We sell a concealed basin valve body that plumbers build into the wall, and we need the visible half to go with it.
Please design a wall-mounted single-handle faucet trim: spout, lever, cover plate, and everything between them and the body, including the part that mixes and shuts off the water.

1. Volume is 30,000 sets a year. Works cost is to be at most 45 euros, bought parts included.
2. Lever side of the body: male M38 x 1.5 neck, 10.8 mm proud of the body's face. Inside is a 30 mm pocket, 8.3 mm deep, with notches that set the angle. Hot and cold enter through its floor, 15.2 mm apart and 4.4 mm below the axis. The rest of the pocket carries mixed water to the spout side.
3. Spout side: female G1/2, 100 mm to the left and 4 mm lower.
4. The body's face lies 3 to 32 mm behind the finished tiles. One set must suit every depth.
5. The tile opening is 146 x 46 mm, centred between the two axes and level with the lever's. Cover it against splashes with a plate of at most 185 x 75 mm, standing at most 12 mm proud.
6. Bright chrome, with no fasteners visible from the front.
7. Water leaves at least 200 mm from the tiles. Nothing reaches beyond 265 mm.
8. Supply is 1 to 5 bar, 10 at most, up to 70 °C. Parts under mains pressure must survive a 16 bar test. Flow is at most 5 L/min.
9. The outlet takes standard M24 x 1 aerators and a 22 mm spanner.
10. The lever sets flow and temperature and stays where it is left. It needs at most 22 N at its tip and keeps 20 mm from the spout.
11. It must bear 100 N downward on the spout's nose and 60 N at the lever's tip. A hand twisting the spout may turn it 3 degrees at most.
12. The set weighs at most 1.7 kg.

**Design reasoning**

**What the brief fixes**

1. **Loads.** The nose load governs the spout's fixing. With the tip at 238 mm, 100 N gives 23.8 Nm at the tiles. The lever sees 60 N x 79 mm = 4.7 Nm. At 10 bar, water pushes the spout off its 16.5 mm bore with 214 mm² x 1 MPa = 214 N.

2. **Depth.** The body's position varies by 29 mm. The plate and spout must stay on the tiles while the lever's parts move with the body.

**Covering the opening without screws**

3. **One plate.** Two round covers 100 mm apart would each have to be at least 100 mm across to close the gap between them, and the height limit is 75 mm. One oblong plate of 168 x 67 mm, 9.5 mm deep, does it.

4. **The spout holds the plate.** Front screws are ruled out, and adhesive would bar access for service. The spout's foot overlaps its 33 mm opening by 1 mm and presses the plate to the tiles. A 43 x 3 O-ring grips the sleeve at the other end. A folding gasket lip seals the edge, with a drain at the bottom.

5. **A sliding sleeve takes up the depth.** A collar fixed to the plate would leave up to 29 mm of gap behind the lever. The sleeve instead travels with the cartridge through the plate's O-ring. Its draft changes the squeeze from 16% at the deepest setting to 24% at the shallowest.

**Carrying and locking the spout**

6. **Slip fit, not a screwed-on spout.** A spout threaded straight on G1/2 could stop level as much as one 1.8 mm pitch away from tight. So a brass connector screws into the body, and the spout slides on its 17.44 mm shank in a 17.5 mm bore. The fitter cuts the connector to suit the body's depth.

7. **Connector strength.** The worst section is the shank at the tiles, with its 8 mm bore: 23.8 Nm / 498 mm³ = 48 MPa. At the deepest body's face, the thread's 18.6 mm root sees 27 Nm / 613 mm³ = 44 MPa. Even soft CW617N bar yields only at about 150 MPa.

8. **A ramp draws everything home.** An M5 cone-point screw under the spout bears on a 30 degree ramp in the connector's neck. It pulls the spout and plate to the tiles and resists the 214 N. The ramp is 3.4 mm long, so it accepts 1.5 mm of setting error either way. The O-ring seals ahead of the screw, which stays dry.

9. **Twist stop.** A disc on the spout's back has flats 26 mm across, lying in a 26.3 mm keyway in the plate. That allows 0.15 / 9.2 = 0.9 degrees. The play of plate and sleeve on the nut, 0.8 mm at 100 mm, adds about 0.5.

**A long spout within the weight**

10. **Hollow brass casting.** The room inside is about 545 mm² x 173 mm = 94 mL. Filled with brass it would add 0.8 kg and take the set to 2.3 kg. Zinc is cheaper to cast but would need a liner against the water. So the spout is CC754S brass, gravity die cast round a sand core with 3 mm walls.

11. **Outlet.** It leans 35 degrees outward, so the stream lands farther out than the outlet itself. The thread ends in a 2.3 mm run-out groove under the seat. The aerator therefore tightens on its washer, squeezing it by 0.5 mm.

**Mixing water and moving the lever**

12. **Cartridge and adapter.** A bought 35 mm ceramic cartridge sets both flow and temperature, and its disc friction holds them. It cannot enter the 30 mm pocket, so an adapter carries the ports forward. The adapter is PPS-GF40, for hot water under constant clamping. Its narrowest port is 5.7 mm, where 5 L/min runs at 3.3 m/s.

13. **Nut.** It stops 1.5 mm short of the body's face, so its torque goes into the cartridge and seals.

14. **Lever.** The tip lies 79 mm below the axis, so 22 N leaves the cartridge 1.7 Nm. At full lift it is only 54 mm from the swing axis, which leaves 1.2 Nm for setting temperature. The handle screw presses the post against the socket's roof. At an estimated 1.5 kN, acting 7 mm from the socket's end, the joint holds 10.5 Nm against the 4.7 applied.

15. **Hub clearance.** With the body at its deepest, the pivot is only 3.5 mm ahead of the plate. A square-cut rim would strike the plate at 25 degrees of lift. The upper half leans forward 16 degrees and clears by 2.6 mm.

**Making 30,000 sets**

The cost aim decides the visible dry parts: zinc and plastic, not brass.

- Plate and handle: zinc die castings, polished and chromed. The plate's openings and O-ring groove are machined; the handle's holes are drilled and tapped. Both need draft and thin, fairly even walls.
- Spout: cast, machined at back, bore and outlet, polished and chromed. It needs core prints at both ends.
- Connector, nut, disc and aerator housing: turned brass. The connector's key socket is broached; the others have their flats milled. The housing is chromed.
- Sleeve: moulded ABS, chromed. Adapter: moulded with side slides. Plug: moulded TPE.
- Gasket and figure-eight seal: moulded EPDM.
- Bought: cartridge with base seals and hot limit ring, aerator insert and washer, five O-ring sizes, two M5 set screws and two M2.5 countersunk screws. The cartridge order must specify a post that is straight when shut.

**Putting it on the wall**

1. Fit the O-ring and figure-eight seal to the adapter and place it in the body.
2. Add the cartridge, then the nut and its O-ring. Set the hot limit.
3. Push on the sleeve.
4. Cut the connector to length and screw it in on hemp until its thread is flush with the tiles. Fit its O-ring.
5. Fit the gasket and O-ring to the plate and slide it over the sleeve.
6. Screw the disc to the spout on flange sealant and add its O-ring. Fit the aerator.
7. Slide on the spout with the flats engaged and tighten its screw.
8. Fit the handle, its screw and the plug.

**Check against the brief**

1. Cost: not costed, so the 45 euros aren't shown; all pieces, finishing and assembly must be priced before release. Zinc dry parts, a plastic sleeve and adapter, and standard bought parts serve it.
2. Lever-side interface: met for the M38 x 1.5 neck, the 30 mm pocket, 8.3 mm deep, and ports 15.2 mm apart. The brief doesn't size the notches, so the adapter's legs must be checked against the body's drawing.
3. Spout-side interface: met, G1/2, 100 mm across and 4 mm down.
4. Depth of 3 to 32 mm: met at both ends. The O-ring sits 4.8 mm ahead of the tiles; the sleeve's straight part spans -28 to 9 mm at the deepest and 1 to 38 mm at the shallowest. The connector is cut to length.
5. Plate: met, 168 x 67 x 9.5 mm of the 185 x 75 x 12 allowed. The folded lip lands about 2 mm outside the opening. Splash sealing: to be tested.
6. Chrome and hidden fasteners: met from the front. The spout's screw and the grey plug can be seen from below.
7. Reach: met, 225 mm to the outlet (at least 200) and 238 mm overall (at most 265).
8. Pressure: to be tested. The adapter and the cartridge see the 16 bar. The spout lies open behind the valve; its top, as a clamped strip 30.2 mm wide and 3 mm thick, sees about 51 MPa at 10 bar. Flow: the insert is rated 4.5 L/min; to be tested. Temperature: to be tested.
9. Outlet: met, M24 x 1 and 22 mm flats.
10. Lever clearance: met, 28 mm at full swing against 20. Hand force and holding: to be tested on a cartridge sample.
11. Nose load: met by calculation, 48 MPa in the connector against a yield of about 150. Lever load: to be tested. The handle's joint holds if the screw reaches its estimated force, but the bought cartridge's stops must bear the 4.7 Nm too. Twist: met, about 1.4 degrees.
12. Mass: met, 1.50 kg summed over the pieces, against 1.7.

Trade-offs, and what stays open:

- The spout holds 94 mL and does not drain fully.
- The plate's lever end hangs on an O-ring alone. If the gasket lifts it in the splash test, it needs a thinner gasket lip, which pushes less; a fixed catch on the sleeve would not suit every depth.
- The plain sleeve gives little to grip when it has to come off.
- The spout's thick root may cast with voids, so the first castings should be sectioned there.
- CC754S and CW617N contain lead. Markets with low-lead rules need other grades. Please name yours, so that the grades can be settled before release.

design.py (build123d, millimetres) builds the pieces and their assembly, and ends with product, the parts list, where each made piece names the folder of its shop programs. Its other words: bodies: what moves as one, the first standing still; joins: how the copies of a body hold; joints: a tree, each at 0 in the pose drawn; holds_by: the pair that keeps a setting, or hand, or load; order: each copy with the way it comes from, and how far; show: about six seconds of the product at work; stands: false if it is held, hung or bolted down; mounted: what a wall, door or bench holds; part_of: the larger machine; yearly: how many are made in a year; spec: the ratings, loads, sizes and flows of such a product.

FILE: design.py
import math

from build123d import *


# Trim of a wall-mounted basin mixer. The valve body in the wall is sold apart: it takes the adapter
# and the nut, and leads the mixed water from the adapter across to the connector.
# Pieces are drawn with z out of the wall and y up.
CENTRES = 100
SPOUT_DROP = 4  # connector's axis under the plate's centre line
BODY_Z = -32  # the valve body's face at its deepest; it may lie 29 nearer the tiles
LEAD_IN, SEAL_RAMP = 0.3, 30  # an edge's chamfer; the slope that leads an O-ring into its bore

# O-rings, bore x cord, in grooves that squeeze them by about a fifth
CONNECTOR_RING, ADAPTER_RING = (13, 2), (26, 2)
DISC_RING, NUT_RING, PLATE_RING = (29, 1.5), (39, 1.5), (43, 3)
GROOVE_DEPTH, GROOVE_WIDTH = 0.8, 1.4  # times the cord

# Wall plate and gasket, from the tiles
PLATE_W, PLATE_H, PLATE_T = 168, 67, 9.5
PLATE_R, PLATE_EDGE, PLATE_DRAFT = 6, 0.8, 2
SLEEVE_HOLE = 44.8
DISC_HOLE, HOLE_LEAD, PLATE_WALL, PLATE_ROOT_R = 32, 0.5, 1.8, 0.4
KEY_AF, KEY_PLAY, KEY_TOP, KEYHOLE_TOP = 26, 0.3, 4.3, 4.6  # two flats behind the disc's seat keep the spout level with the plate
RIB_INSET, RIB_T, RIB_H = 4.5, 1.4, 4
COLLAR_WALL, COLLAR_Z, PLATE_RING_Z = 1.8, 1.4, 4.8
GASKET_INSET, GASKET_W, GASKET_H = 1.85, 2.9, 2.4  # the bead in the channel
DRAIN_W, DRAIN_H = 4, 1.5  # through gasket and rim
GASKET_PROUD, GASKET_LIP, GASKET_LEAN = 1, 1, 2.5  # a lip, drawn free, that the tiles fold flush

# Spout, from the plate's face
ROOT_W, ROOT_KEEL = 37, -21.5
NOSE_W, NOSE_KEEL, SPOUT_L = 31, -10, 240  # before the chin is cut
RIDGE_START, TOP_ROOT, TOP_BEND, TOP_NOSE, TOP_END = -10, 13.5, 205, 13, 10.5
CROWN_R, CREASE_R, CHIN_R, CHIN_BLEND = 60, 0.8, 110, 6
OUTLET_Y, OUTLET_Z, OUTLET_ANGLE = -4, 211, 35
SPOUT_WALL, CHIN_WALL, ROOM_START, ROOM_R = 3, 9.6, 32, 2.5
PORT_D, PORT_TOP, SEAT_DEPTH = 16, 9, 7  # the seat of an M24 x 1 aerator, 6 inside the outlet's rim
MOUTH_D, MOUTH_DEPTH = 24.3, 1.6  # the thread starts where the wall is whole
RUN_OUT_W = 2.3  # the thread ends in a groove under the seat, so that the aerator tightens on its washer
THREAD_END = SEAT_DEPTH - RUN_OUT_W
BORE_D = 16.5
GUIDE_D, GUIDE_DEPTH = 17.5, 23  # wider, so that the O-ring passes clear of the screw's hole
SET_SCREW_D, SET_SCREW_L, SET_SCREW_Z = 5, 8, 17
CONE_POINT, FLAT_POINT = 1.25, 3.8  # the set screws' tips, ISO 4027 and ISO 4026

# Connector, from the tiles, at full length; it is cut shorter for a shallower valve body
# It is screwed in on hemp until the thread's front end is flush with the tiles, within 1.5 either way.
G_HALF_D, G_HALF_PITCH = 20.955, 1.814  # ISO 228 G1/2
CONNECTOR_BACK = BODY_Z - 15
SHANK_D, HEAD_D = GUIDE_D - 0.06, BORE_D - 0.2  # the shank carries the spout, the head only seals
NECK_D, NECK_W, NECK_RAMP = 13.5, 2, 30  # the set screw's point runs down the ramp and draws spout and plate to the tiles
WATER_D, HEX_AF, HEX_DEPTH = 8, 8.1, 10  # socket for an 8 mm hexagon key
SHANK_END, CONNECTOR_RING_Z, CONNECTOR_END, CONNECTOR_CHAMFER = 30.5, 36.5, 41.5, 1.5

# Base disc, from its back; it is bedded on the spout in flange sealant
DISC_D, DISC_BORE = DISC_HOLE - 0.15, GUIDE_D + 0.3
DISC_T, DISC_RING_Z, KEY_H = 7.5, 4.9, 2.6
DISC_MOUTH, DISC_LEAD = 19.1, 1.8  # leads the connector's O-ring and shank in
DISC_SCREW_D, DISC_SCREW_L, DISC_SCREW_HEAD = 2.5, 12, 5.6  # ISO 10642
DISC_SCREW_X, DISC_SCREW_HOLE, DISC_SCREW_DEPTH = 12.6, 2.7, 7.5

# Aerator, from the spout's chin: M24 x 1 male, for a standard-size insert and a 22 mm spanner
AERATOR_D, AERATOR_PITCH, AERATOR_OUT = 24, 1, 7
AERATOR_AF, FLATS_H, INSERT_FACE_D, INSERT_PROUD = 22, 3.5, 18, 1
AERATOR_IN, THREAD_CHAMFER, AERATOR_BORE = 5.5, 0.6, 20.1
AERATOR_TAKE_UP = 0.5  # spare thread, for a thin or settled washer
AERATOR_LIP, LIP_D, WASHER_SEAT_D = 1, 18.3, 20.8
INSERT_D, INSERT_TOP, WASHER_D, WASHER_T = 19.9, 5, 21.2, 2.5

# Ceramic cartridge, 35 mm, from its underside; its post lies along the axis when it is shut
CARTRIDGE_D, CARTRIDGE_SHOULDER, CARTRIDGE_COLLAR, CARTRIDGE_TOP = 35, 24, 26, 35
POST, POST_PIVOT, CARTRIDGE_H = 8, 30, 57
CARTRIDGE_PORT, PORT_R = 7, 8.75
BASE_SEAL_D, BASE_SEAL_T, BASE_SEAL_SEAT = 9.84, 2.75, 2  # squeezed between its seat and the adapter
PEG_X, PEG_Y, PEG_D, PEG_L = 11.2, 6.5, 4, 3
LIFT, SWING = 25, 100
LIMIT_BORE, LIMIT_H, LIMIT_RIBS = 19, 3, 18  # the ring that is refitted on its splines to shorten the swing toward hot
PIVOT_Z = 13  # from the tiles
CARTRIDGE_Z = PIVOT_Z - POST_PIVOT

# Adapter and its seal, from the cartridge's underside, for the valve body's 30 mm pocket; its flange seats on the body's neck
POCKET_D, SPIGOT_D, SPIGOT_BORE, SPIGOT_END = 30, 29.8, 24, -10
FLANGE_T, GATE_FLAT, ADAPTER_RING_Z, ADAPTER_DRAFT = 4.2, 0.8, -6.8, 0.7
ADAPTER_PORT, TUBE_D, WEB_W, ADAPTER_END = 6, 11.8, 4.4, -12.5
LEG_W, LEG_ANGLE, LEG_END = 7, 50, BODY_Z - CARTRIDGE_Z
EIGHT_D, EIGHT_BORE, EIGHT_BRIDGE = 10, 7.4, 1.5
EIGHT_SEAT_D, EIGHT_CHANNEL = 9.6, 2.3
EIGHT_T, EIGHT_RECESS = 3, 2.35  # drawn free; the pocket's floor squeezes it flush

# Cartridge nut, from the cartridge's underside: M38 x 1.5 on the valve body's neck, 32 mm spanner
NUT_D, NUT_FRONT, NUT_LEAD, NUT_RING_Z = 41.2, 27, 1.5, 19
NUT_TAKE_UP = 1.5  # it ends clear of the valve body's face, so that it bears on the cartridge alone
NUT_BEAD_D, NUT_BEAD_Z, NUT_BACK = 43, -11, BODY_Z + NUT_TAKE_UP - CARTRIDGE_Z
NUT_AF, NUT_END = 32, 33
NUT_THREAD, NUT_PITCH, NUT_THREAD_END = 38, 1.5, -5
NUT_RELIEF_D, NUT_RELIEF_END = 38.3, -2
NUT_BORE, NUT_MOUTH = CARTRIDGE_D + 0.3, CARTRIDGE_COLLAR + 0.4

# Sleeve, from the centre of its ball nose, over which the hub's rim passes
SLEEVE_D, SLEEVE_DRAFT = 43.5, 0.5
SLEEVE_WALL, DOME_L = 1, 15
DOME_Z = POST_PIVOT - 4  # that centre, from the cartridge's underside
SLEEVE_L, SLEEVE_BORE = DOME_Z - NUT_BEAD_Z, SLEEVE_D - 2 * SLEEVE_WALL  # it stops on the nut's bead

# Handle, from the cartridge's pivot
HUB_D, HUB_RIM, HUB_DRAFT = 45.2, 3, 0.7
RIM_SLANT = 16  # the rim's upper half leans forward, to clear the plate when lifted
FACE_Z, FACE_R, FACE_EDGE = 41, 80, 0.6
LEVER_L, TIP_W, TIP_R, TIP_BOW = 79, 32, 6, 1.5
BLEND = [(17, 0), (12, 0.014), (8.2, 0.058), (6.2, 0.135)]  # depth under the face, share of the blade's outline
BLADE_EDGE = [(5, 0.95), (4.6, 0.987), (4, 1)]
HUB_BORE, BORE_DRAFT, FACE_WALL = 42.5, 1, 2.2
BOSS_W, BOSS_TOP, BOSS_BOTTOM, BOSS_Z = 12.5, 6.3, -11.5, 13
SOCKET, SOCKET_DRAFT, SOCKET_END = POST + 0.05, 0.5, CARTRIDGE_H - POST_PIVOT
SOCKET_CORE, CORE_L = 7, FACE_Z - FACE_WALL - SOCKET_END
HANDLE_SCREW_Z = (BOSS_Z + SOCKET_END) / 2  # the screw presses the post flat on the socket's roof

# Plug under the hub
PLUG_HOLE, PLUG_D, PLUG_BORE, PLUG_L = 5.5, 5.8, 3.4, 3.2
PLUG_BEAD, PLUG_BEAD_Z, PLUG_HEAD_D, PLUG_HEAD_T = 6.2, 1.8, 7.5, 1

UP = (Align.CENTER, Align.CENTER, Align.MIN)
DOWN = (Align.CENTER, Align.CENTER, Align.MAX)


def tan(degrees):
    return math.tan(math.radians(degrees))


def point(place, *at):
    return tuple((place * Pos(*at)).position)


def groove_d(ring, seat_d):
    """The floor of a shaft's groove, whose O-ring seals in a bore of seat_d."""
    return seat_d - 2 * GROOVE_DEPTH * ring[1]


OUTLET = Plane(Location((0, OUTLET_Y, OUTLET_Z), (-90 - OUTLET_ANGLE, 0, 0)))  # z points into the spout
PLATE_GROOVE_D = SLEEVE_D + SLEEVE_L * tan(SLEEVE_DRAFT) + 2 * GROOVE_DEPTH * PLATE_RING[1]  # for the sleeve's mean diameter
PLATE_FLOOR = PLATE_T - PLATE_WALL
LIP_ROOT = PLATE_FLOOR - RIB_H
DISC_AT, SLEEVE_AT = (-CENTRES / 2, -SPOUT_DROP), (CENTRES / 2, 0)
NECK_DEPTH = (SHANK_D - NECK_D) / 2
RAMP_L = NECK_DEPTH / tan(NECK_RAMP)
NECK_FRONT = PLATE_T + SET_SCREW_Z + CONE_POINT / 2 - RAMP_L / 2  # the point meets the middle of the ramp
INLETS = [(side * PORT_R * math.cos(math.radians(30)), -PORT_R / 2) for side in (-1, 1)]  # hot, cold
PEGS = [(-PEG_X, PEG_Y), (PEG_X, PEG_Y)]
DISC_SCREWS = [(-DISC_SCREW_X, 0), (DISC_SCREW_X, 0)]
HUB_UNDERSIDE = (FACE_Z - HANDLE_SCREW_Z) * tan(HUB_DRAFT) - HUB_D / 2


def turned(*points):
    """A solid of revolution about z, from an outline of (diameter, z) points."""
    with BuildPart() as solid:
        with BuildSketch(Plane.XZ):
            Polygon(*[(d / 2, z) for d, z in points], align=None)
        revolve()
    return solid.part


def groove(ring, seat_d, z):
    floor, half = groove_d(ring, seat_d), GROOVE_WIDTH * ring[1] / 2
    return turned((floor, z - half), (seat_d + 1, z - half), (seat_d + 1, z + half), (floor, z + half))


def plate_outline(inset):
    with BuildSketch() as outline:
        RectangleRounded(PLATE_W - 2 * inset, PLATE_H - 2 * inset, max(PLATE_R - inset, 1))
    return outline.sketch


def keyhole():
    """The opening for the disc's two flats, from the plate's back to just inside the disc's seat."""
    with BuildPart() as hole:
        with BuildSketch(Pos(*DISC_AT, KEYHOLE_TOP)) as outline:
            Circle((DISC_HOLE + KEY_PLAY) / 2)
            Rectangle(2 * DISC_HOLE, KEY_AF + KEY_PLAY, mode=Mode.INTERSECT)
            fillet(outline.vertices(), PLATE_ROOT_R)
        extrude(amount=-KEYHOLE_TOP, taper=-PLATE_DRAFT)
    return hole.part


def make_plate():
    with BuildPart() as plate:
        extrude(plate_outline(0), PLATE_T, taper=PLATE_DRAFT)
        fillet(plate.edges().group_by(Axis.Z)[-1], PLATE_EDGE)
        extrude(plate_outline(PLATE_WALL), PLATE_FLOOR, taper=PLATE_DRAFT, mode=Mode.SUBTRACT)
        with BuildSketch(Plane.XY.offset(PLATE_FLOOR)):  # the rib that forms the gasket's channel
            add(plate_outline(RIB_INSET))
            add(plate_outline(RIB_INSET + RIB_T), mode=Mode.SUBTRACT)
        extrude(amount=-RIB_H, taper=PLATE_DRAFT)
        for centre, hole, widest, bottom in [(DISC_AT, DISC_HOLE, DISC_HOLE + KEY_PLAY, KEY_TOP), (SLEEVE_AT, SLEEVE_HOLE, PLATE_GROOVE_D, 0)]:
            root, height = widest / 2 + COLLAR_WALL, PLATE_FLOOR - COLLAR_Z
            with Locations((*centre, COLLAR_Z)):
                Cone(root - height * tan(PLATE_DRAFT), root, height, align=UP)
            with Locations(centre):
                add(turned((0, bottom), (hole, bottom), (hole, PLATE_T - HOLE_LEAD / tan(SEAL_RAMP)), (hole + 2 * HOLE_LEAD, PLATE_T), (0, PLATE_T)),
                    mode=Mode.SUBTRACT)
        fillet(plate.edges().filter_by_position(Axis.Z, PLATE_FLOOR - 0.01, PLATE_FLOOR + 0.01), PLATE_ROOT_R)
        add(keyhole(), mode=Mode.SUBTRACT)
        with Locations((*SLEEVE_AT, PLATE_RING_Z)):
            Cylinder(PLATE_GROOVE_D / 2, GROOVE_WIDTH * PLATE_RING[1], mode=Mode.SUBTRACT)
        with Locations((0, -PLATE_H / 2)):  # the drain
            Box(DRAIN_W, 3 * PLATE_WALL, DRAIN_H, align=UP, mode=Mode.SUBTRACT)
    return plate.part


def gasket_funnel(inset):
    """All that lies inside one face of the gasket's lip."""
    return loft([Pos(0, 0, LIP_ROOT) * plate_outline(inset), Pos(0, 0, -GASKET_PROUD) * plate_outline(inset + GASKET_LEAN)], mode=Mode.PRIVATE)


def make_gasket():
    inner = GASKET_INSET + GASKET_W
    with BuildPart() as gasket:
        for outer, height in ((GASKET_INSET, GASKET_H), (inner - GASKET_LIP, RIB_H)):  # the bead, and the lip's stem
            with BuildSketch(Plane.XY.offset(PLATE_FLOOR)):
                add(plate_outline(outer))
                add(plate_outline(inner), mode=Mode.SUBTRACT)
            extrude(amount=-height)
        add(gasket_funnel(inner - GASKET_LIP) - gasket_funnel(inner))
        with Locations((0, -PLATE_H / 2)):  # the drain
            Box(DRAIN_W, PLATE_H / 2, 2 * PLATE_T, mode=Mode.SUBTRACT)
    return gasket.part


def spout_body(start=0, wall=0, chin_wall=0, blend=CHIN_BLEND, crease=CREASE_R):
    """A tapering U under a crowned top, with a rounded chin; with walls, the room inside it."""
    with BuildPart() as crown:
        with BuildLine(Plane.YZ) as ridge:
            level = Line((TOP_ROOT - wall, RIDGE_START), (TOP_NOSE - wall, TOP_BEND))
            TangentArc(level @ 1, (TOP_END - wall, SPOUT_L + 1), tangent=level % 1)
        with BuildSketch(Plane.XY.offset(RIDGE_START)):
            with Locations((0, TOP_ROOT - wall)):
                Rectangle(1.5 * ROOT_W, 1.5 * ROOT_W)
                Circle(CROWN_R, align=(Align.CENTER, Align.MAX), mode=Mode.SUBTRACT)
        sweep(path=ridge.wire())
    with BuildPart(OUTLET) as chin:  # a ball's face round the outlet
        Box(CHIN_R, CHIN_R, CHIN_R)
        with Locations((0, 0, CHIN_R)):
            Sphere(CHIN_R - chin_wall, rotation=(0, -90, 0), mode=Mode.SUBTRACT)
    with BuildPart() as body:
        for z in (start, SPOUT_L):
            half = (ROOT_W + (NOSE_W - ROOT_W) * z / SPOUT_L) / 2 - wall
            keel = ROOT_KEEL + (NOSE_KEEL - ROOT_KEEL) * z / SPOUT_L + wall
            with BuildSketch(Plane.XY.offset(z)):
                with BuildLine():
                    belly = ThreePointArc((-half, keel + half), (0, keel), (half, keel + half))
                    Polyline(belly @ 1, (half, 1.5 * TOP_ROOT), (-half, 1.5 * TOP_ROOT), belly @ 0)
                make_face()
        loft(ruled=True)
        add(chin.part, mode=Mode.SUBTRACT)
        fillet(body.edges(Select.NEW).filter_by(lambda e: e.bounding_box().size.Y > 1), blend)
        add(crown.part, mode=Mode.SUBTRACT)
        fillet(body.edges(Select.NEW).filter_by(lambda e: e.bounding_box().max.Z > start + 1), crease)
    return body.part


def waterway():
    """The cored room in the spout and its port to the aerator"""
    with BuildPart() as room:
        with Locations(OUTLET):
            Cylinder(PORT_D / 2, ROOT_W, align=UP)
        split(bisect_by=Plane.ZX.offset(PORT_TOP), keep=Keep.BOTTOM)
        add(spout_body(ROOM_START, SPOUT_WALL, CHIN_WALL, 2 * ROOM_R, ROOM_R))
        fillet(room.edges().group_by(Axis.Z)[0], ROOM_R - 0.5)
    return room.part


def make_spout():
    ramp_end = GUIDE_DEPTH + (GUIDE_D - BORE_D) / 2 / tan(SEAL_RAMP)
    with BuildPart() as spout:
        add(spout_body())
        add(waterway(), mode=Mode.SUBTRACT)
        add(OUTLET * turned((0, -1), (MOUTH_D, -1), (MOUTH_D, MOUTH_DEPTH), (AERATOR_D, MOUTH_DEPTH), (AERATOR_D, THREAD_END),
                            (MOUTH_D, THREAD_END), (MOUTH_D, SEAT_DEPTH), (0, SEAT_DEPTH)), mode=Mode.SUBTRACT)
        with Locations((0, -SPOUT_DROP)):
            add(turned((0, 0), (GUIDE_D + 2 * tan(SEAL_RAMP), 0), (GUIDE_D, 1), (GUIDE_D, GUIDE_DEPTH), (BORE_D, ramp_end),
                       (BORE_D, ROOM_START + 1), (0, ROOM_START + 1)), mode=Mode.SUBTRACT)
            with Locations(*DISC_SCREWS):
                Cylinder(DISC_SCREW_D / 2, DISC_SCREW_DEPTH, align=UP, mode=Mode.SUBTRACT)
        with Locations(Location((0, -SPOUT_DROP, SET_SCREW_Z), (90, 0, 0))):
            Cylinder(SET_SCREW_D / 2, -ROOT_KEEL, align=UP, mode=Mode.SUBTRACT)
    return spout.part


def make_connector():
    neck_back, c = NECK_FRONT - NECK_W, CONNECTOR_CHAMFER
    with BuildPart() as connector:
        add(turned((WATER_D, CONNECTOR_BACK), (G_HALF_D - 2 * c, CONNECTOR_BACK), (G_HALF_D, CONNECTOR_BACK + c),
                   (G_HALF_D, -c / 2), (G_HALF_D - c, 0), (SHANK_D, 0), (SHANK_D, neck_back - NECK_DEPTH),
                   (NECK_D, neck_back), (NECK_D, NECK_FRONT), (SHANK_D, NECK_FRONT + RAMP_L), (SHANK_D, SHANK_END),
                   (HEAD_D, SHANK_END + 1), (HEAD_D, CONNECTOR_END - c), (HEAD_D - c, CONNECTOR_END), (WATER_D, CONNECTOR_END)))
        add(groove(CONNECTOR_RING, BORE_D, CONNECTOR_RING_Z), mode=Mode.SUBTRACT)
        with BuildSketch(Plane.XY.offset(CONNECTOR_END)):
            RegularPolygon(HEX_AF / 2, 6, major_radius=False)
        extrude(amount=-HEX_DEPTH, mode=Mode.SUBTRACT)
    return connector.part


def make_disc():
    with BuildPart() as disc:
        Cylinder(DISC_D / 2, DISC_T, align=UP)
        chamfer(disc.edges().filter_by(GeomType.CIRCLE), LEAD_IN)
        Hole(DISC_BORE / 2)
        Cone(DISC_MOUTH / 2, DISC_BORE / 2, DISC_LEAD, align=UP, mode=Mode.SUBTRACT)
        add(groove(DISC_RING, DISC_HOLE, DISC_RING_Z), mode=Mode.SUBTRACT)
        with PolarLocations(KEY_AF / 2, 2, 90):
            Box(DISC_D, DISC_D, KEY_H, align=(Align.MIN, Align.CENTER, Align.MIN), mode=Mode.SUBTRACT)
        with Locations(Plane.XY.reverse()), Locations(*DISC_SCREWS):
            CounterSinkHole(DISC_SCREW_HOLE / 2, DISC_SCREW_HEAD / 2, counter_sink_angle=90)
    return disc.part


def make_aerator_housing():
    lip = AERATOR_LIP - AERATOR_OUT
    with BuildPart() as housing:
        add(turned((LIP_D, -AERATOR_OUT), (AERATOR_D - 2 * LEAD_IN, -AERATOR_OUT), (AERATOR_D, LEAD_IN - AERATOR_OUT),
                   (AERATOR_D, AERATOR_IN - THREAD_CHAMFER), (AERATOR_D - 2 * THREAD_CHAMFER, AERATOR_IN), (WASHER_SEAT_D, AERATOR_IN),
                   (WASHER_SEAT_D, INSERT_TOP), (AERATOR_BORE, INSERT_TOP), (AERATOR_BORE, lip), (LIP_D, lip)))
        with Locations((0, 0, -AERATOR_OUT)), PolarLocations(AERATOR_AF / 2, 2):
            Box(AERATOR_D, AERATOR_D, FLATS_H, align=(Align.MIN, Align.CENTER, Align.MIN), mode=Mode.SUBTRACT)
    return housing.part


def make_aerator_insert():
    lip, face = AERATOR_LIP - AERATOR_OUT, -AERATOR_OUT - INSERT_PROUD
    with BuildPart() as insert:
        add(turned((0, face), (INSERT_FACE_D, face), (INSERT_FACE_D, lip), (INSERT_D, lip), (INSERT_D, INSERT_TOP), (0, INSERT_TOP)))
        with BuildSketch(Plane.XY.offset(face)):  # the honeycomb that straightens the stream
            with Locations(*[p for p in HexLocations(1.2, 9, 9).local_locations if p.position.length < INSERT_FACE_D / 2 - 1.8]):
                RegularPolygon(1, 6, major_radius=False)
        extrude(amount=INSERT_TOP - face, mode=Mode.SUBTRACT)
    return insert.part


def make_aerator_washer():
    return turned((PORT_D, 0), (WASHER_D, 0), (WASHER_D, WASHER_T), (PORT_D, WASHER_T))


def figure_eight(d, bridge):
    with BuildSketch() as eight:
        with Locations(*INLETS):
            Circle(d / 2)
        with Locations((0, INLETS[0][1])):
            Rectangle(2 * INLETS[1][0], bridge)
    return eight.sketch

def make_adapter():
    floor_d = SPIGOT_BORE + 2 * (SPIGOT_END + FLANGE_T) * tan(ADAPTER_DRAFT)
    with BuildPart() as adapter:
        add(turned((0, 0), (CARTRIDGE_D, 0), (CARTRIDGE_D, -FLANGE_T), (SPIGOT_D, -FLANGE_T), (SPIGOT_D, SPIGOT_END + LEAD_IN),
                   (SPIGOT_D - LEAD_IN, SPIGOT_END), (SPIGOT_BORE, SPIGOT_END), (floor_d, -FLANGE_T), (0, -FLANGE_T)))
        fillet(adapter.edges().filter_by(GeomType.CIRCLE).sort_by(SortBy.RADIUS)[0], 1)
        split(bisect_by=Plane.ZX.offset(CARTRIDGE_D / 2 - GATE_FLAT), keep=Keep.BOTTOM)  # a flat for the gate
        with BuildSketch(Plane.XY.offset(-FLANGE_T)):  # the hot and cold tubes
            add(figure_eight(TUBE_D, WEB_W))
        extrude(amount=ADAPTER_END + FLANGE_T, taper=ADAPTER_DRAFT)
        with BuildSketch(Plane.XY.offset(SPIGOT_END)):  # two legs key it in the pocket's floor
            with PolarLocations(SPIGOT_D / 2, 2, LEG_ANGLE, 180 - 2 * LEG_ANGLE, endpoint=True):
                Rectangle(LEG_W, LEG_W)
            Circle(SPIGOT_D / 2 - LEAD_IN, mode=Mode.INTERSECT)
            Circle(SPIGOT_BORE / 2, mode=Mode.SUBTRACT)
        extrude(amount=LEG_END - SPIGOT_END, taper=ADAPTER_DRAFT)
        add(groove(ADAPTER_RING, POCKET_D, ADAPTER_RING_Z), mode=Mode.SUBTRACT)
        with BuildSketch(Plane.XY.offset(ADAPTER_END)):
            add(figure_eight(EIGHT_SEAT_D, EIGHT_CHANNEL))
        extrude(amount=EIGHT_RECESS, mode=Mode.SUBTRACT)
        with PolarLocations(PORT_R, 3, 90):
            Cone(ADAPTER_PORT / 2 + ADAPTER_END * tan(ADAPTER_DRAFT), ADAPTER_PORT / 2, -ADAPTER_END, align=DOWN, mode=Mode.SUBTRACT)
            Cone(ADAPTER_PORT / 2 - 0.5, CARTRIDGE_PORT / 2, 2, align=DOWN, mode=Mode.SUBTRACT)  # the mouths match the cartridge's ports
        with Locations(*PEGS):
            Hole(PEG_D / 2 + 0.1, PEG_L + 0.2)
    return adapter.part


def make_eight_seal():
    with BuildPart() as seal:
        with BuildSketch():
            add(figure_eight(EIGHT_D, EIGHT_BRIDGE))
            with Locations(*INLETS):
                Circle(EIGHT_BORE / 2, mode=Mode.SUBTRACT)
        extrude(amount=-EIGHT_T)
    return seal.part


def make_cartridge_body():
    with BuildPart() as body:
        Cylinder(CARTRIDGE_D / 2, CARTRIDGE_SHOULDER, align=UP)
        with BuildSketch(Plane.XY.offset(0.3 * CARTRIDGE_SHOULDER)):  # the band where the base is clipped to the housing
            Circle(CARTRIDGE_D / 2)
            Circle(CARTRIDGE_D / 2 - 0.8, mode=Mode.SUBTRACT)
        extrude(amount=1.2, mode=Mode.SUBTRACT)
        Cylinder(CARTRIDGE_COLLAR / 2, CARTRIDGE_TOP, align=UP)
        chamfer(body.edges().group_by(Axis.Z)[-1], 0.6)
        with Locations((0, 0, CARTRIDGE_TOP)):  # the carrier's seat
            Cylinder(CARTRIDGE_COLLAR / 2 - 1.8, 18, mode=Mode.SUBTRACT)
        with PolarLocations(PORT_R, 3, 90):
            Cylinder(CARTRIDGE_PORT / 2, 8, mode=Mode.SUBTRACT)
            Cylinder(CARTRIDGE_PORT / 2 + 1.5, 2 * BASE_SEAL_SEAT, mode=Mode.SUBTRACT)
        with Locations(*PEGS):
            Cylinder(PEG_D / 2, PEG_L, align=DOWN)
    return body.part


def make_base_seal():
    return turned((CARTRIDGE_PORT, 0), (BASE_SEAL_D, 0), (BASE_SEAL_D, BASE_SEAL_T), (CARTRIDGE_PORT, BASE_SEAL_T))


def make_cartridge_carrier():
    with BuildPart() as carrier:
        with Locations((0, 0, CARTRIDGE_TOP - 0.3)):
            Cylinder(CARTRIDGE_COLLAR / 2 - 1.9, 8.6, align=DOWN)
        with Locations((0, 1, CARTRIDGE_TOP)):
            Box(POST + 0.2, 1.5 * POST, 20, mode=Mode.SUBTRACT)  # the slot in which the post tilts
        with Locations(Location((0, 0, POST_PIVOT), (0, 90, 0))):
            Cylinder(1.55, CARTRIDGE_COLLAR - 6, mode=Mode.SUBTRACT)
    return carrier.part


def make_limit_ring():
    with BuildPart() as ring:
        Cylinder(CARTRIDGE_COLLAR / 2 - 0.8, LIMIT_H, align=UP)
        with PolarLocations(CARTRIDGE_COLLAR / 2 - 1, LIMIT_RIBS):
            Cylinder(0.8, LIMIT_H, align=UP)
        Cylinder(CARTRIDGE_COLLAR / 2 - 1.9, 0.5, align=DOWN)  # it stands on the carrier; splines and stop lug are left off
        Hole(LIMIT_BORE / 2)
    return ring.part


def make_cartridge_post():
    with BuildPart() as post:
        with Locations((0, 0, POST_PIVOT - 2.5)):
            Box(POST, POST, CARTRIDGE_H - POST_PIVOT + 2.5, align=UP)
        chamfer(post.edges().group_by(Axis.Z)[-1], 0.7)
        with Locations(Location((0, 0, POST_PIVOT), (0, 90, 0))):
            Cylinder(1.5, CARTRIDGE_COLLAR - 6.4)  # the pin on which it tilts
    return post.part


def make_nut():
    with BuildPart() as nut:
        add(turned((NUT_THREAD, NUT_BACK), (NUT_BEAD_D, NUT_BACK), (NUT_BEAD_D, NUT_BEAD_Z), (NUT_D, NUT_BEAD_Z), (NUT_D, NUT_FRONT - NUT_LEAD),
                   (NUT_D - NUT_LEAD, NUT_FRONT), (NUT_MOUTH, NUT_FRONT), (NUT_MOUTH, CARTRIDGE_SHOULDER), (NUT_BORE, CARTRIDGE_SHOULDER),
                   (NUT_BORE, NUT_RELIEF_END), (NUT_RELIEF_D, NUT_RELIEF_END), (NUT_RELIEF_D, NUT_THREAD_END), (NUT_THREAD, NUT_THREAD_END)))
        add(groove(NUT_RING, SLEEVE_BORE, NUT_RING_Z), mode=Mode.SUBTRACT)
        with BuildSketch(Plane.XY.offset(NUT_FRONT)):
            RegularPolygon(NUT_AF / 2, 6, major_radius=False)
            Circle(NUT_MOUTH / 2, mode=Mode.SUBTRACT)
        extrude(amount=NUT_END - NUT_FRONT)
    return nut.part


def make_sleeve():
    flare = SLEEVE_L * tan(SLEEVE_DRAFT)
    with BuildPart() as sleeve:
        with BuildSketch(Plane.XZ):
            with BuildLine():
                for r in (SLEEVE_D / 2, SLEEVE_BORE / 2):
                    Line((r + flare, -SLEEVE_L), (r, 0))
                    CenterArc((0, 0), r, 0, 90)
                Line((SLEEVE_D / 2 + flare, -SLEEVE_L), (SLEEVE_BORE / 2 + flare, -SLEEVE_L))
                Line((0, SLEEVE_D / 2), (0, SLEEVE_BORE / 2))
            make_face()
        revolve()
        with Locations((0, 0, DOME_L)):  # the mouth, in which the handle's boss moves
            Cylinder(SLEEVE_D / 2, DOME_L, align=UP, mode=Mode.SUBTRACT)
        Cylinder(math.sqrt((SLEEVE_D / 2) ** 2 - DOME_L**2) - SLEEVE_WALL / 2, DOME_L, align=UP, mode=Mode.SUBTRACT)
    return sleeve.part


def handle_section(depth, share):
    """The hub's lower half at a depth under the face, drawn out by a share toward the blade's outline."""
    r, corner = HUB_D / 2, (TIP_W / 2, TIP_BOW - LEVER_L)
    with BuildLine() as outline:
        TangentArc((r, 0), corner, tangent=(0, -1))
        TangentArc((0, -LEVER_L), corner, tangent=(1, 0))
        fillet(outline.vertices().sort_by_distance(corner)[0], TIP_R)
    blade = sorted((outline.wire() @ (k / 30) for k in range(31)), key=lambda p: -p.Y)
    drafted = 1 - depth * tan(HUB_DRAFT) / r
    right = [(Vector(r, 0).rotate(Axis.Z, -3 * k) * (1 - share) + p * share) * drafted for k, p in enumerate(blade)]
    points = right + [Vector(-p.X, p.Y) for p in right[-2::-1]]
    lower = Edge.make_spline(points, [Vector(0, -1), Vector(0, 1)], parameters=list(range(len(points))))
    return Pos(0, 0, FACE_Z - depth) * Face(Wire([lower, Edge.make_line(points[-1], points[0])]))


def behind_face(depth):
    """All that lies deeper than this under the handle's crowned face."""
    return Solid.make_cylinder(FACE_R - depth, 4 * LEVER_L, Plane((0, -2 * LEVER_L, FACE_Z - FACE_R), (0, 0, -1), (0, 1, 0)))


def handle_socket():
    """A square that fits the post on all four faces, and a core that lightens the boss beyond it"""
    with BuildPart() as socket:
        with Locations((0, (POST - SOCKET) / 2, SOCKET_END)):
            Cone(SOCKET_CORE / 2, SOCKET_CORE / 2 - CORE_L * tan(BORE_DRAFT), CORE_L, align=UP)
        with BuildSketch(Pos(0, (POST - SOCKET) / 2, SOCKET_END)):
            Rectangle(SOCKET, SOCKET)
        extrude(amount=-SOCKET_END, taper=-SOCKET_DRAFT)
    return socket.part


def handle_casting():
    with BuildPart() as room:
        with BuildSketch(Plane.XY.offset(HUB_RIM)):
            Circle(HUB_BORE / 2)
        extrude(amount=FACE_Z, taper=BORE_DRAFT)
        with BuildSketch(Plane.XY.offset(BOSS_Z)):
            with Locations((0, (BOSS_TOP + BOSS_BOTTOM) / 2)):
                RectangleRounded(BOSS_W, BOSS_TOP - BOSS_BOTTOM, 2)
        extrude(amount=FACE_Z, taper=-HUB_DRAFT, mode=Mode.SUBTRACT)
        add(behind_face(FACE_WALL), mode=Mode.INTERSECT)
        fillet(room.edges(Select.NEW), 1)
    with BuildPart() as handle:
        Cone(HUB_D / 2 - FACE_Z * tan(HUB_DRAFT), HUB_D / 2 + tan(HUB_DRAFT), FACE_Z + 1, 180, align=None)
        for stretch in ([(FACE_Z, 0), BLEND[0]], BLEND, [BLEND[-1], BLADE_EDGE[0]], BLADE_EDGE, [BLADE_EDGE[-1], (-1, 1)]):
            loft([handle_section(*s) for s in stretch], ruled=len(stretch) == 2)
        add(behind_face(0), mode=Mode.INTERSECT)
        fillet(handle.edges(Select.NEW), FACE_EDGE)
        for slant in (0, RIM_SLANT):
            split(bisect_by=Plane.XY.offset(HUB_RIM).rotated((slant, 0, 0)))
        add([room.part, handle_socket()], mode=Mode.SUBTRACT)
    return handle.part


def make_handle():
    with BuildPart() as handle:
        add(handle_casting())
        with Locations(Location((0, HUB_UNDERSIDE, HANDLE_SCREW_Z), (90, 0, 0))):
            Hole(PLUG_HOLE / 2, PLUG_L)
            Hole(SET_SCREW_D / 2, -HUB_UNDERSIDE)
    return handle.part


def make_plug():
    with BuildPart() as plug:
        add(turned((0, -PLUG_HEAD_T), (PLUG_HEAD_D, -PLUG_HEAD_T), (PLUG_HEAD_D, 0), (PLUG_D, 0), (PLUG_D, PLUG_BEAD_Z - LEAD_IN),
                   (PLUG_BEAD, PLUG_BEAD_Z), (PLUG_D - 2 * LEAD_IN, PLUG_L), (PLUG_BORE, PLUG_L), (PLUG_BORE, 0.2), (0, 0.2)))
        fillet(plug.edges().group_by(Axis.Z)[0], 0.6)
    return plug.part


def make_o_ring(bore, cord):
    with BuildPart() as ring:
        Torus((bore + cord) / 2, cord / 2)
    return ring.part


def make_set_screw(tip):
    with BuildPart() as screw:
        Cylinder(SET_SCREW_D / 2, SET_SCREW_L, align=DOWN)
        chamfer(screw.edges().group_by(Axis.Z)[0], (SET_SCREW_D - tip) / 2)
        with BuildSketch():
            RegularPolygon(SET_SCREW_D / 4, 6, major_radius=False)
        extrude(amount=-3, mode=Mode.SUBTRACT)
    return screw.part


def make_disc_screw():
    with BuildPart() as screw:
        Cylinder(DISC_SCREW_D / 2, DISC_SCREW_L, align=DOWN)
        Cone(DISC_SCREW_D / 2, DISC_SCREW_HEAD / 2, (DISC_SCREW_HEAD - DISC_SCREW_D) / 2, align=DOWN)
        with BuildSketch():
            RegularPolygon(0.75, 6, major_radius=False)
        extrude(amount=-1.1, mode=Mode.SUBTRACT)
    return screw.part


WALL = Location((0, 0, LEVER_L), (90, 0, 0))
AT_SPOUT = WALL * Pos(-CENTRES / 2, 0, PLATE_T)
AT_CONNECTOR = WALL * Pos(*DISC_AT)
AT_DISC = AT_CONNECTOR * Pos(0, 0, PLATE_T - DISC_T)
AT_OUTLET = AT_SPOUT * OUTLET.location
AT_CARTRIDGE = WALL * Pos(*SLEEVE_AT, CARTRIDGE_Z)
AT_PIVOT = WALL * Pos(*SLEEVE_AT, PIVOT_Z)

if __name__ == "__main__":
    disc_screw, base_seal = make_disc_screw(), make_base_seal()
    assembly = Compound(children=[
        WALL * make_plate(),  # Wall plate-1
        WALL * make_gasket(),  # Plate gasket-1
        WALL * Pos(*SLEEVE_AT, PLATE_RING_Z) * make_o_ring(*PLATE_RING),  # Plate O-ring-1
        AT_CONNECTOR * make_connector(),  # Connector-1
        AT_CONNECTOR * Pos(0, 0, CONNECTOR_RING_Z) * make_o_ring(*CONNECTOR_RING),  # Connector O-ring-1
        AT_SPOUT * make_spout(),  # Spout-1
        AT_DISC * make_disc(),  # Base disc-1
        AT_DISC * Pos(0, 0, DISC_RING_Z) * make_o_ring(*DISC_RING),  # Disc O-ring-1
        *[AT_DISC * Pos(*at) * Rot(180, 0, 0) * disc_screw for at in DISC_SCREWS],  # Disc screw
        AT_SPOUT * Location((0, -SPOUT_DROP - (NECK_D + NECK_DEPTH) / 2 - SET_SCREW_L, SET_SCREW_Z), (90, 0, 0)) * make_set_screw(CONE_POINT),  # Set screw-1
        AT_OUTLET * make_aerator_housing(),  # Aerator housing-1
        AT_OUTLET * make_aerator_insert(),  # Aerator insert-1
        AT_OUTLET * Pos(0, 0, INSERT_TOP) * make_aerator_washer(),  # Aerator washer-1
        AT_CARTRIDGE * make_adapter(),  # Adapter-1
        AT_CARTRIDGE * Pos(0, 0, ADAPTER_RING_Z) * make_o_ring(*ADAPTER_RING),  # Adapter O-ring-1
        AT_CARTRIDGE * Pos(0, 0, ADAPTER_END + EIGHT_RECESS) * make_eight_seal(),  # Figure-eight seal-1
        AT_CARTRIDGE * make_cartridge_body(),  # Cartridge body-1
        *[AT_CARTRIDGE * Pos(*at, (BASE_SEAL_SEAT - BASE_SEAL_T) / 2) * base_seal for at in (*INLETS, (0, PORT_R))],  # Base seal
        AT_CARTRIDGE * make_cartridge_carrier(),  # Cartridge carrier-1
        AT_CARTRIDGE * Pos(0, 0, CARTRIDGE_TOP + 0.2) * make_limit_ring(),  # Hot limit ring-1
        AT_CARTRIDGE * make_cartridge_post(),  # Cartridge post-1
        AT_CARTRIDGE * make_nut(),  # Cartridge nut-1
        AT_CARTRIDGE * Pos(0, 0, NUT_RING_Z) * make_o_ring(*NUT_RING),  # Nut O-ring-1
        AT_CARTRIDGE * Pos(0, 0, DOME_Z) * make_sleeve(),  # Sleeve-1
        AT_PIVOT * make_handle(),  # Handle-1
        AT_PIVOT * Location((0, -POST / 2 - SET_SCREW_L, HANDLE_SCREW_Z), (90, 0, 0)) * make_set_screw(FLAT_POINT),  # Handle screw with thread lock-1
        AT_PIVOT * Location((0, HUB_UNDERSIDE, HANDLE_SCREW_Z), (-90, 0, 0)) * make_plug(),  # Plug-1
    ])


def o_ring(size):
    return {"bought": f"ORING {size[0]}x{size[1]}", "material": "rubber EPDM", "finish": "black rubber"}


def thread(male, d, pitch, start, end):
    return {"male": male, "d": d, "pitch": pitch, "from": start, "to": end}


CARTRIDGE = "mixer ceramic cartridge 35 mm, straight post 8 square, with hot limit ring"
STAINLESS = {"material": "stainless steel 304", "finish": "stainless steel"}
OUT, BACK, BELOW = [0, -1, 0], [0, 1, 0], [0, 0, -1]
STREAM = [0, -tan(OUTLET_ANGLE), -1]

product = {
    "name": "Wall-mounted single-lever basin mixer faucet trim",
    "yearly": 30000,
    "part_of": "concealed mixer valve body in the wall",
    "stands": False,
    "mounted": ["Connector-1", "Cartridge nut-1", "Adapter-1"],  # held by the valve body, not by the wall itself
    "pieces": {
        "Wall plate": {"folder": "wall_plate", "material": "zinc", "finish": "chrome"},
        "Plate gasket": {"folder": "plate_gasket", "material": "rubber EPDM", "finish": "black rubber"},
        "Connector": {"folder": "connector", "material": "brass CW617N", "finish": "brass", "threads": [
            thread(True, G_HALF_D, G_HALF_PITCH, (0, 0, CONNECTOR_BACK), (0, 0, 0))]},
        "Spout": {"folder": "spout", "material": "brass CC754S", "finish": "chrome", "threads": [
            thread(False, AERATOR_D, AERATOR_PITCH, point(OUTLET.location, 0, 0, MOUTH_DEPTH), point(OUTLET.location, 0, 0, THREAD_END))]},
        "Base disc": {"folder": "base_disc", "material": "brass C360", "finish": "brass"},
        "Aerator housing": {"folder": "aerator_housing", "material": "brass CW617N", "finish": "chrome", "threads": [
            thread(True, AERATOR_D, AERATOR_PITCH, (0, 0, MOUTH_DEPTH - AERATOR_TAKE_UP), (0, 0, AERATOR_IN))]},
        "Adapter": {"folder": "adapter", "material": "PPS-GF40", "finish": "black plastic"},
        "Figure-eight seal": {"folder": "eight_seal", "material": "rubber EPDM", "finish": "black rubber"},
        "Cartridge nut": {"folder": "cartridge_nut", "material": "brass CW617N", "finish": "brass", "threads": [
            thread(False, NUT_THREAD, NUT_PITCH, (0, 0, NUT_BACK), (0, 0, NUT_THREAD_END))]},
        "Sleeve": {"folder": "sleeve", "material": "ABS", "finish": "chrome"},
        "Handle": {"folder": "handle", "material": "zinc", "finish": "chrome"},
        "Plug": {"folder": "plug", "material": "TPE", "finish": "grey plastic"},
        "Cartridge body": {"bought": CARTRIDGE, "material": "pom", "finish": "white plastic", "grams": 35},
        "Base seal": {"bought": "port seal 7 x 9.84 x 2.75, sold with the cartridge", "material": "rubber EPDM", "finish": "black rubber", "grams": 0.2},
        "Cartridge carrier": {"bought": CARTRIDGE, "material": "pom", "finish": "grey plastic", "grams": 4.5},
        "Hot limit ring": {"bought": CARTRIDGE, "material": "pom", "finish": "grey plastic", "grams": 1.3},
        "Cartridge post": {"bought": CARTRIDGE, "material": "brass", "finish": "brass", "grams": 12.1},
        "Aerator insert": {"bought": "aerator insert for M24x1 housings, 4.5 L/min", "material": "pom", "finish": "grey plastic", "grams": 2},
        "Aerator washer": {"bought": f"aerator washer {WASHER_D} x {PORT_D} x {WASHER_T}", "material": "rubber EPDM", "finish": "black rubber", "grams": 0.6},
        "Plate O-ring": o_ring(PLATE_RING),
        "Connector O-ring": o_ring(CONNECTOR_RING),
        "Disc O-ring": o_ring(DISC_RING),
        "Adapter O-ring": o_ring(ADAPTER_RING),
        "Nut O-ring": o_ring(NUT_RING),
        "Set screw": {"bought": f"cone point set screw ISO 4027 M{SET_SCREW_D} x {SET_SCREW_L}", **STAINLESS, "grams": 0.9, "threads": [
            thread(True, SET_SCREW_D, 0.8, (0, 0, 0), (0, 0, (SET_SCREW_D - CONE_POINT) / 2 - SET_SCREW_L))]},
        "Handle screw with thread lock": {"bought": f"ISO4026 M{SET_SCREW_D}x{SET_SCREW_L}", **STAINLESS},  # a dry patch, since the lever's load on it reverses
        "Disc screw": {"bought": f"ISO10642 M{DISC_SCREW_D}x{DISC_SCREW_L}", **STAINLESS},
    },
    "bodies": {
        "wall": ["Wall plate-1"],
        "carrier": ["Cartridge carrier-1", "Hot limit ring-1"],
        "lever": ["Cartridge post-1", "Handle-1", "Handle screw with thread lock-1", "Plug-1"],
    },
    "joins": [
        ["Plate gasket-1", "Wall plate-1", "press"],
        ["Figure-eight seal-1", "Adapter-1", "press"],
        # The next three are push fits on greased O-rings, which slide by hand
        ["Sleeve-1", "Nut O-ring-1", "press"],
        ["Sleeve-1", "Plate O-ring-1", "press"],
        ["Wall plate-1", "Disc O-ring-1", "press"],
        ["Aerator washer-1", "Aerator housing-1", "press"],
        ["Plug-1", "Handle-1", "press"],
    ],
    "joints": [
        {"name": "temperature", "type": "hinge", "on": "wall", "moves": "carrier", "at": point(AT_PIVOT), "axis": OUT,
         "range": [-SWING / 2, SWING / 2], "holds_by": ["Cartridge carrier-1", "Cartridge body-1"]},
        {"name": "flow", "type": "hinge", "on": "carrier", "moves": "lever", "at": point(AT_PIVOT), "axis": [-1, 0, 0],
         "range": [0, LIFT], "holds_by": ["Cartridge post-1", "Cartridge carrier-1"]},
    ],

    "order": [
        {"put": ["Adapter-1"]},  # it goes into the valve body once the next two are on it
        {"put": ["Adapter O-ring-1"], "from": BACK, "travel": 20},
        {"put": ["Figure-eight seal-1"], "from": BACK, "travel": 10},
        {"group": "cartridge", "steps": [
            {"put": ["Cartridge body-1", "Cartridge carrier-1", "Hot limit ring-1", "Cartridge post-1"]},
            {"put": ["Base seal-1", "Base seal-2", "Base seal-3"], "from": BACK, "travel": 10}]},  # they come fitted
        {"put": ["@cartridge"], "from": OUT, "travel": 20},
        {"put": ["Cartridge nut-1"], "from": OUT, "travel": 80},
        {"put": ["Nut O-ring-1"], "from": OUT, "travel": 45},
        {"put": ["Sleeve-1"], "from": OUT, "travel": 70},
        {"put": ["Connector-1"], "from": OUT, "travel": 40},
        {"put": ["Connector O-ring-1"], "from": OUT, "travel": 15},
        {"group": "plate", "steps": [
            {"put": ["Wall plate-1"]},
            {"put": ["Plate gasket-1"], "from": BACK, "travel": 15},
            {"put": ["Plate O-ring-1"], "from": BACK, "travel": 15}]},
        {"put": ["@plate"], "from": OUT, "travel": 50},
        {"group": "spout", "steps": [
            {"put": ["Spout-1"]},
            {"put": ["Base disc-1"], "from": BACK, "travel": 15},
            {"put": ["Disc screw-1", "Disc screw-2"], "from": BACK, "travel": 20},
            {"put": ["Disc O-ring-1"], "from": BACK, "travel": 15},
            {"group": "aerator", "steps": [
                {"put": ["Aerator housing-1"]},
                {"put": ["Aerator insert-1"], "from": [-v for v in STREAM], "travel": 20},
                {"put": ["Aerator washer-1"], "from": [-v for v in STREAM], "travel": 10}]},
            {"put": ["@aerator"], "from": STREAM, "travel": 20}]},
        {"put": ["@spout"], "from": OUT, "travel": 50},
        {"put": ["Set screw-1"], "from": BELOW, "travel": 30},
        {"put": ["Handle-1"], "from": OUT, "travel": 40},
        {"put": ["Handle screw with thread lock-1"], "from": BELOW, "travel": 30},
        {"put": ["Plug-1"], "from": BELOW, "travel": 15},
    ],
    "show": [
        {"move": {"flow": LIFT}, "seconds": 1.2},
        {"move": {"temperature": -SWING / 2}, "seconds": 1.1},
        {"move": {"temperature": SWING / 2}, "seconds": 1.8},
        {"move": {"temperature": 0}, "seconds": 1},
        {"move": {"flow": 0}, "seconds": 1},
    ],
    "spec": {
        "celsius": [5, 70],
        "size": [PLATE_W, 238 - CONNECTOR_BACK, LEVER_L + PLATE_H / 2],
        "mates": [["Connector-1", "G1/2"], ["Cartridge nut-1", "M38x1.5"]],
        "loads": [{"in": "Spout-1", "bar": 10}, {"in": "Connector-1", "bar": 10}, {"in": "Adapter-1", "bar": 16},
                  {"joint": "flow", "newtons": 60}, {"on": "Spout-1", "newtons": 100, "way": BELOW, "at": point(AT_SPOUT, 0, TOP_NOSE, TOP_BEND)}],
        "flows": [
            *[{"of": "water", "bar": 10, "in": point(AT_CARTRIDGE, *inlet, ADAPTER_END + 3), "out": point(AT_CARTRIDGE, 0, PORT_R, 1 - FLANGE_T),
               "open": {"flow": LIFT}, "shut": {"flow": 0}, "bore": 5} for inlet in INLETS],
            {"of": "water", "bar": 4, "in": point(AT_CONNECTOR, 0, 0, CONNECTOR_BACK + 2), "out": point(AT_OUTLET, 0, 0, AERATOR_IN + 1), "bore": 5}],
    },
}
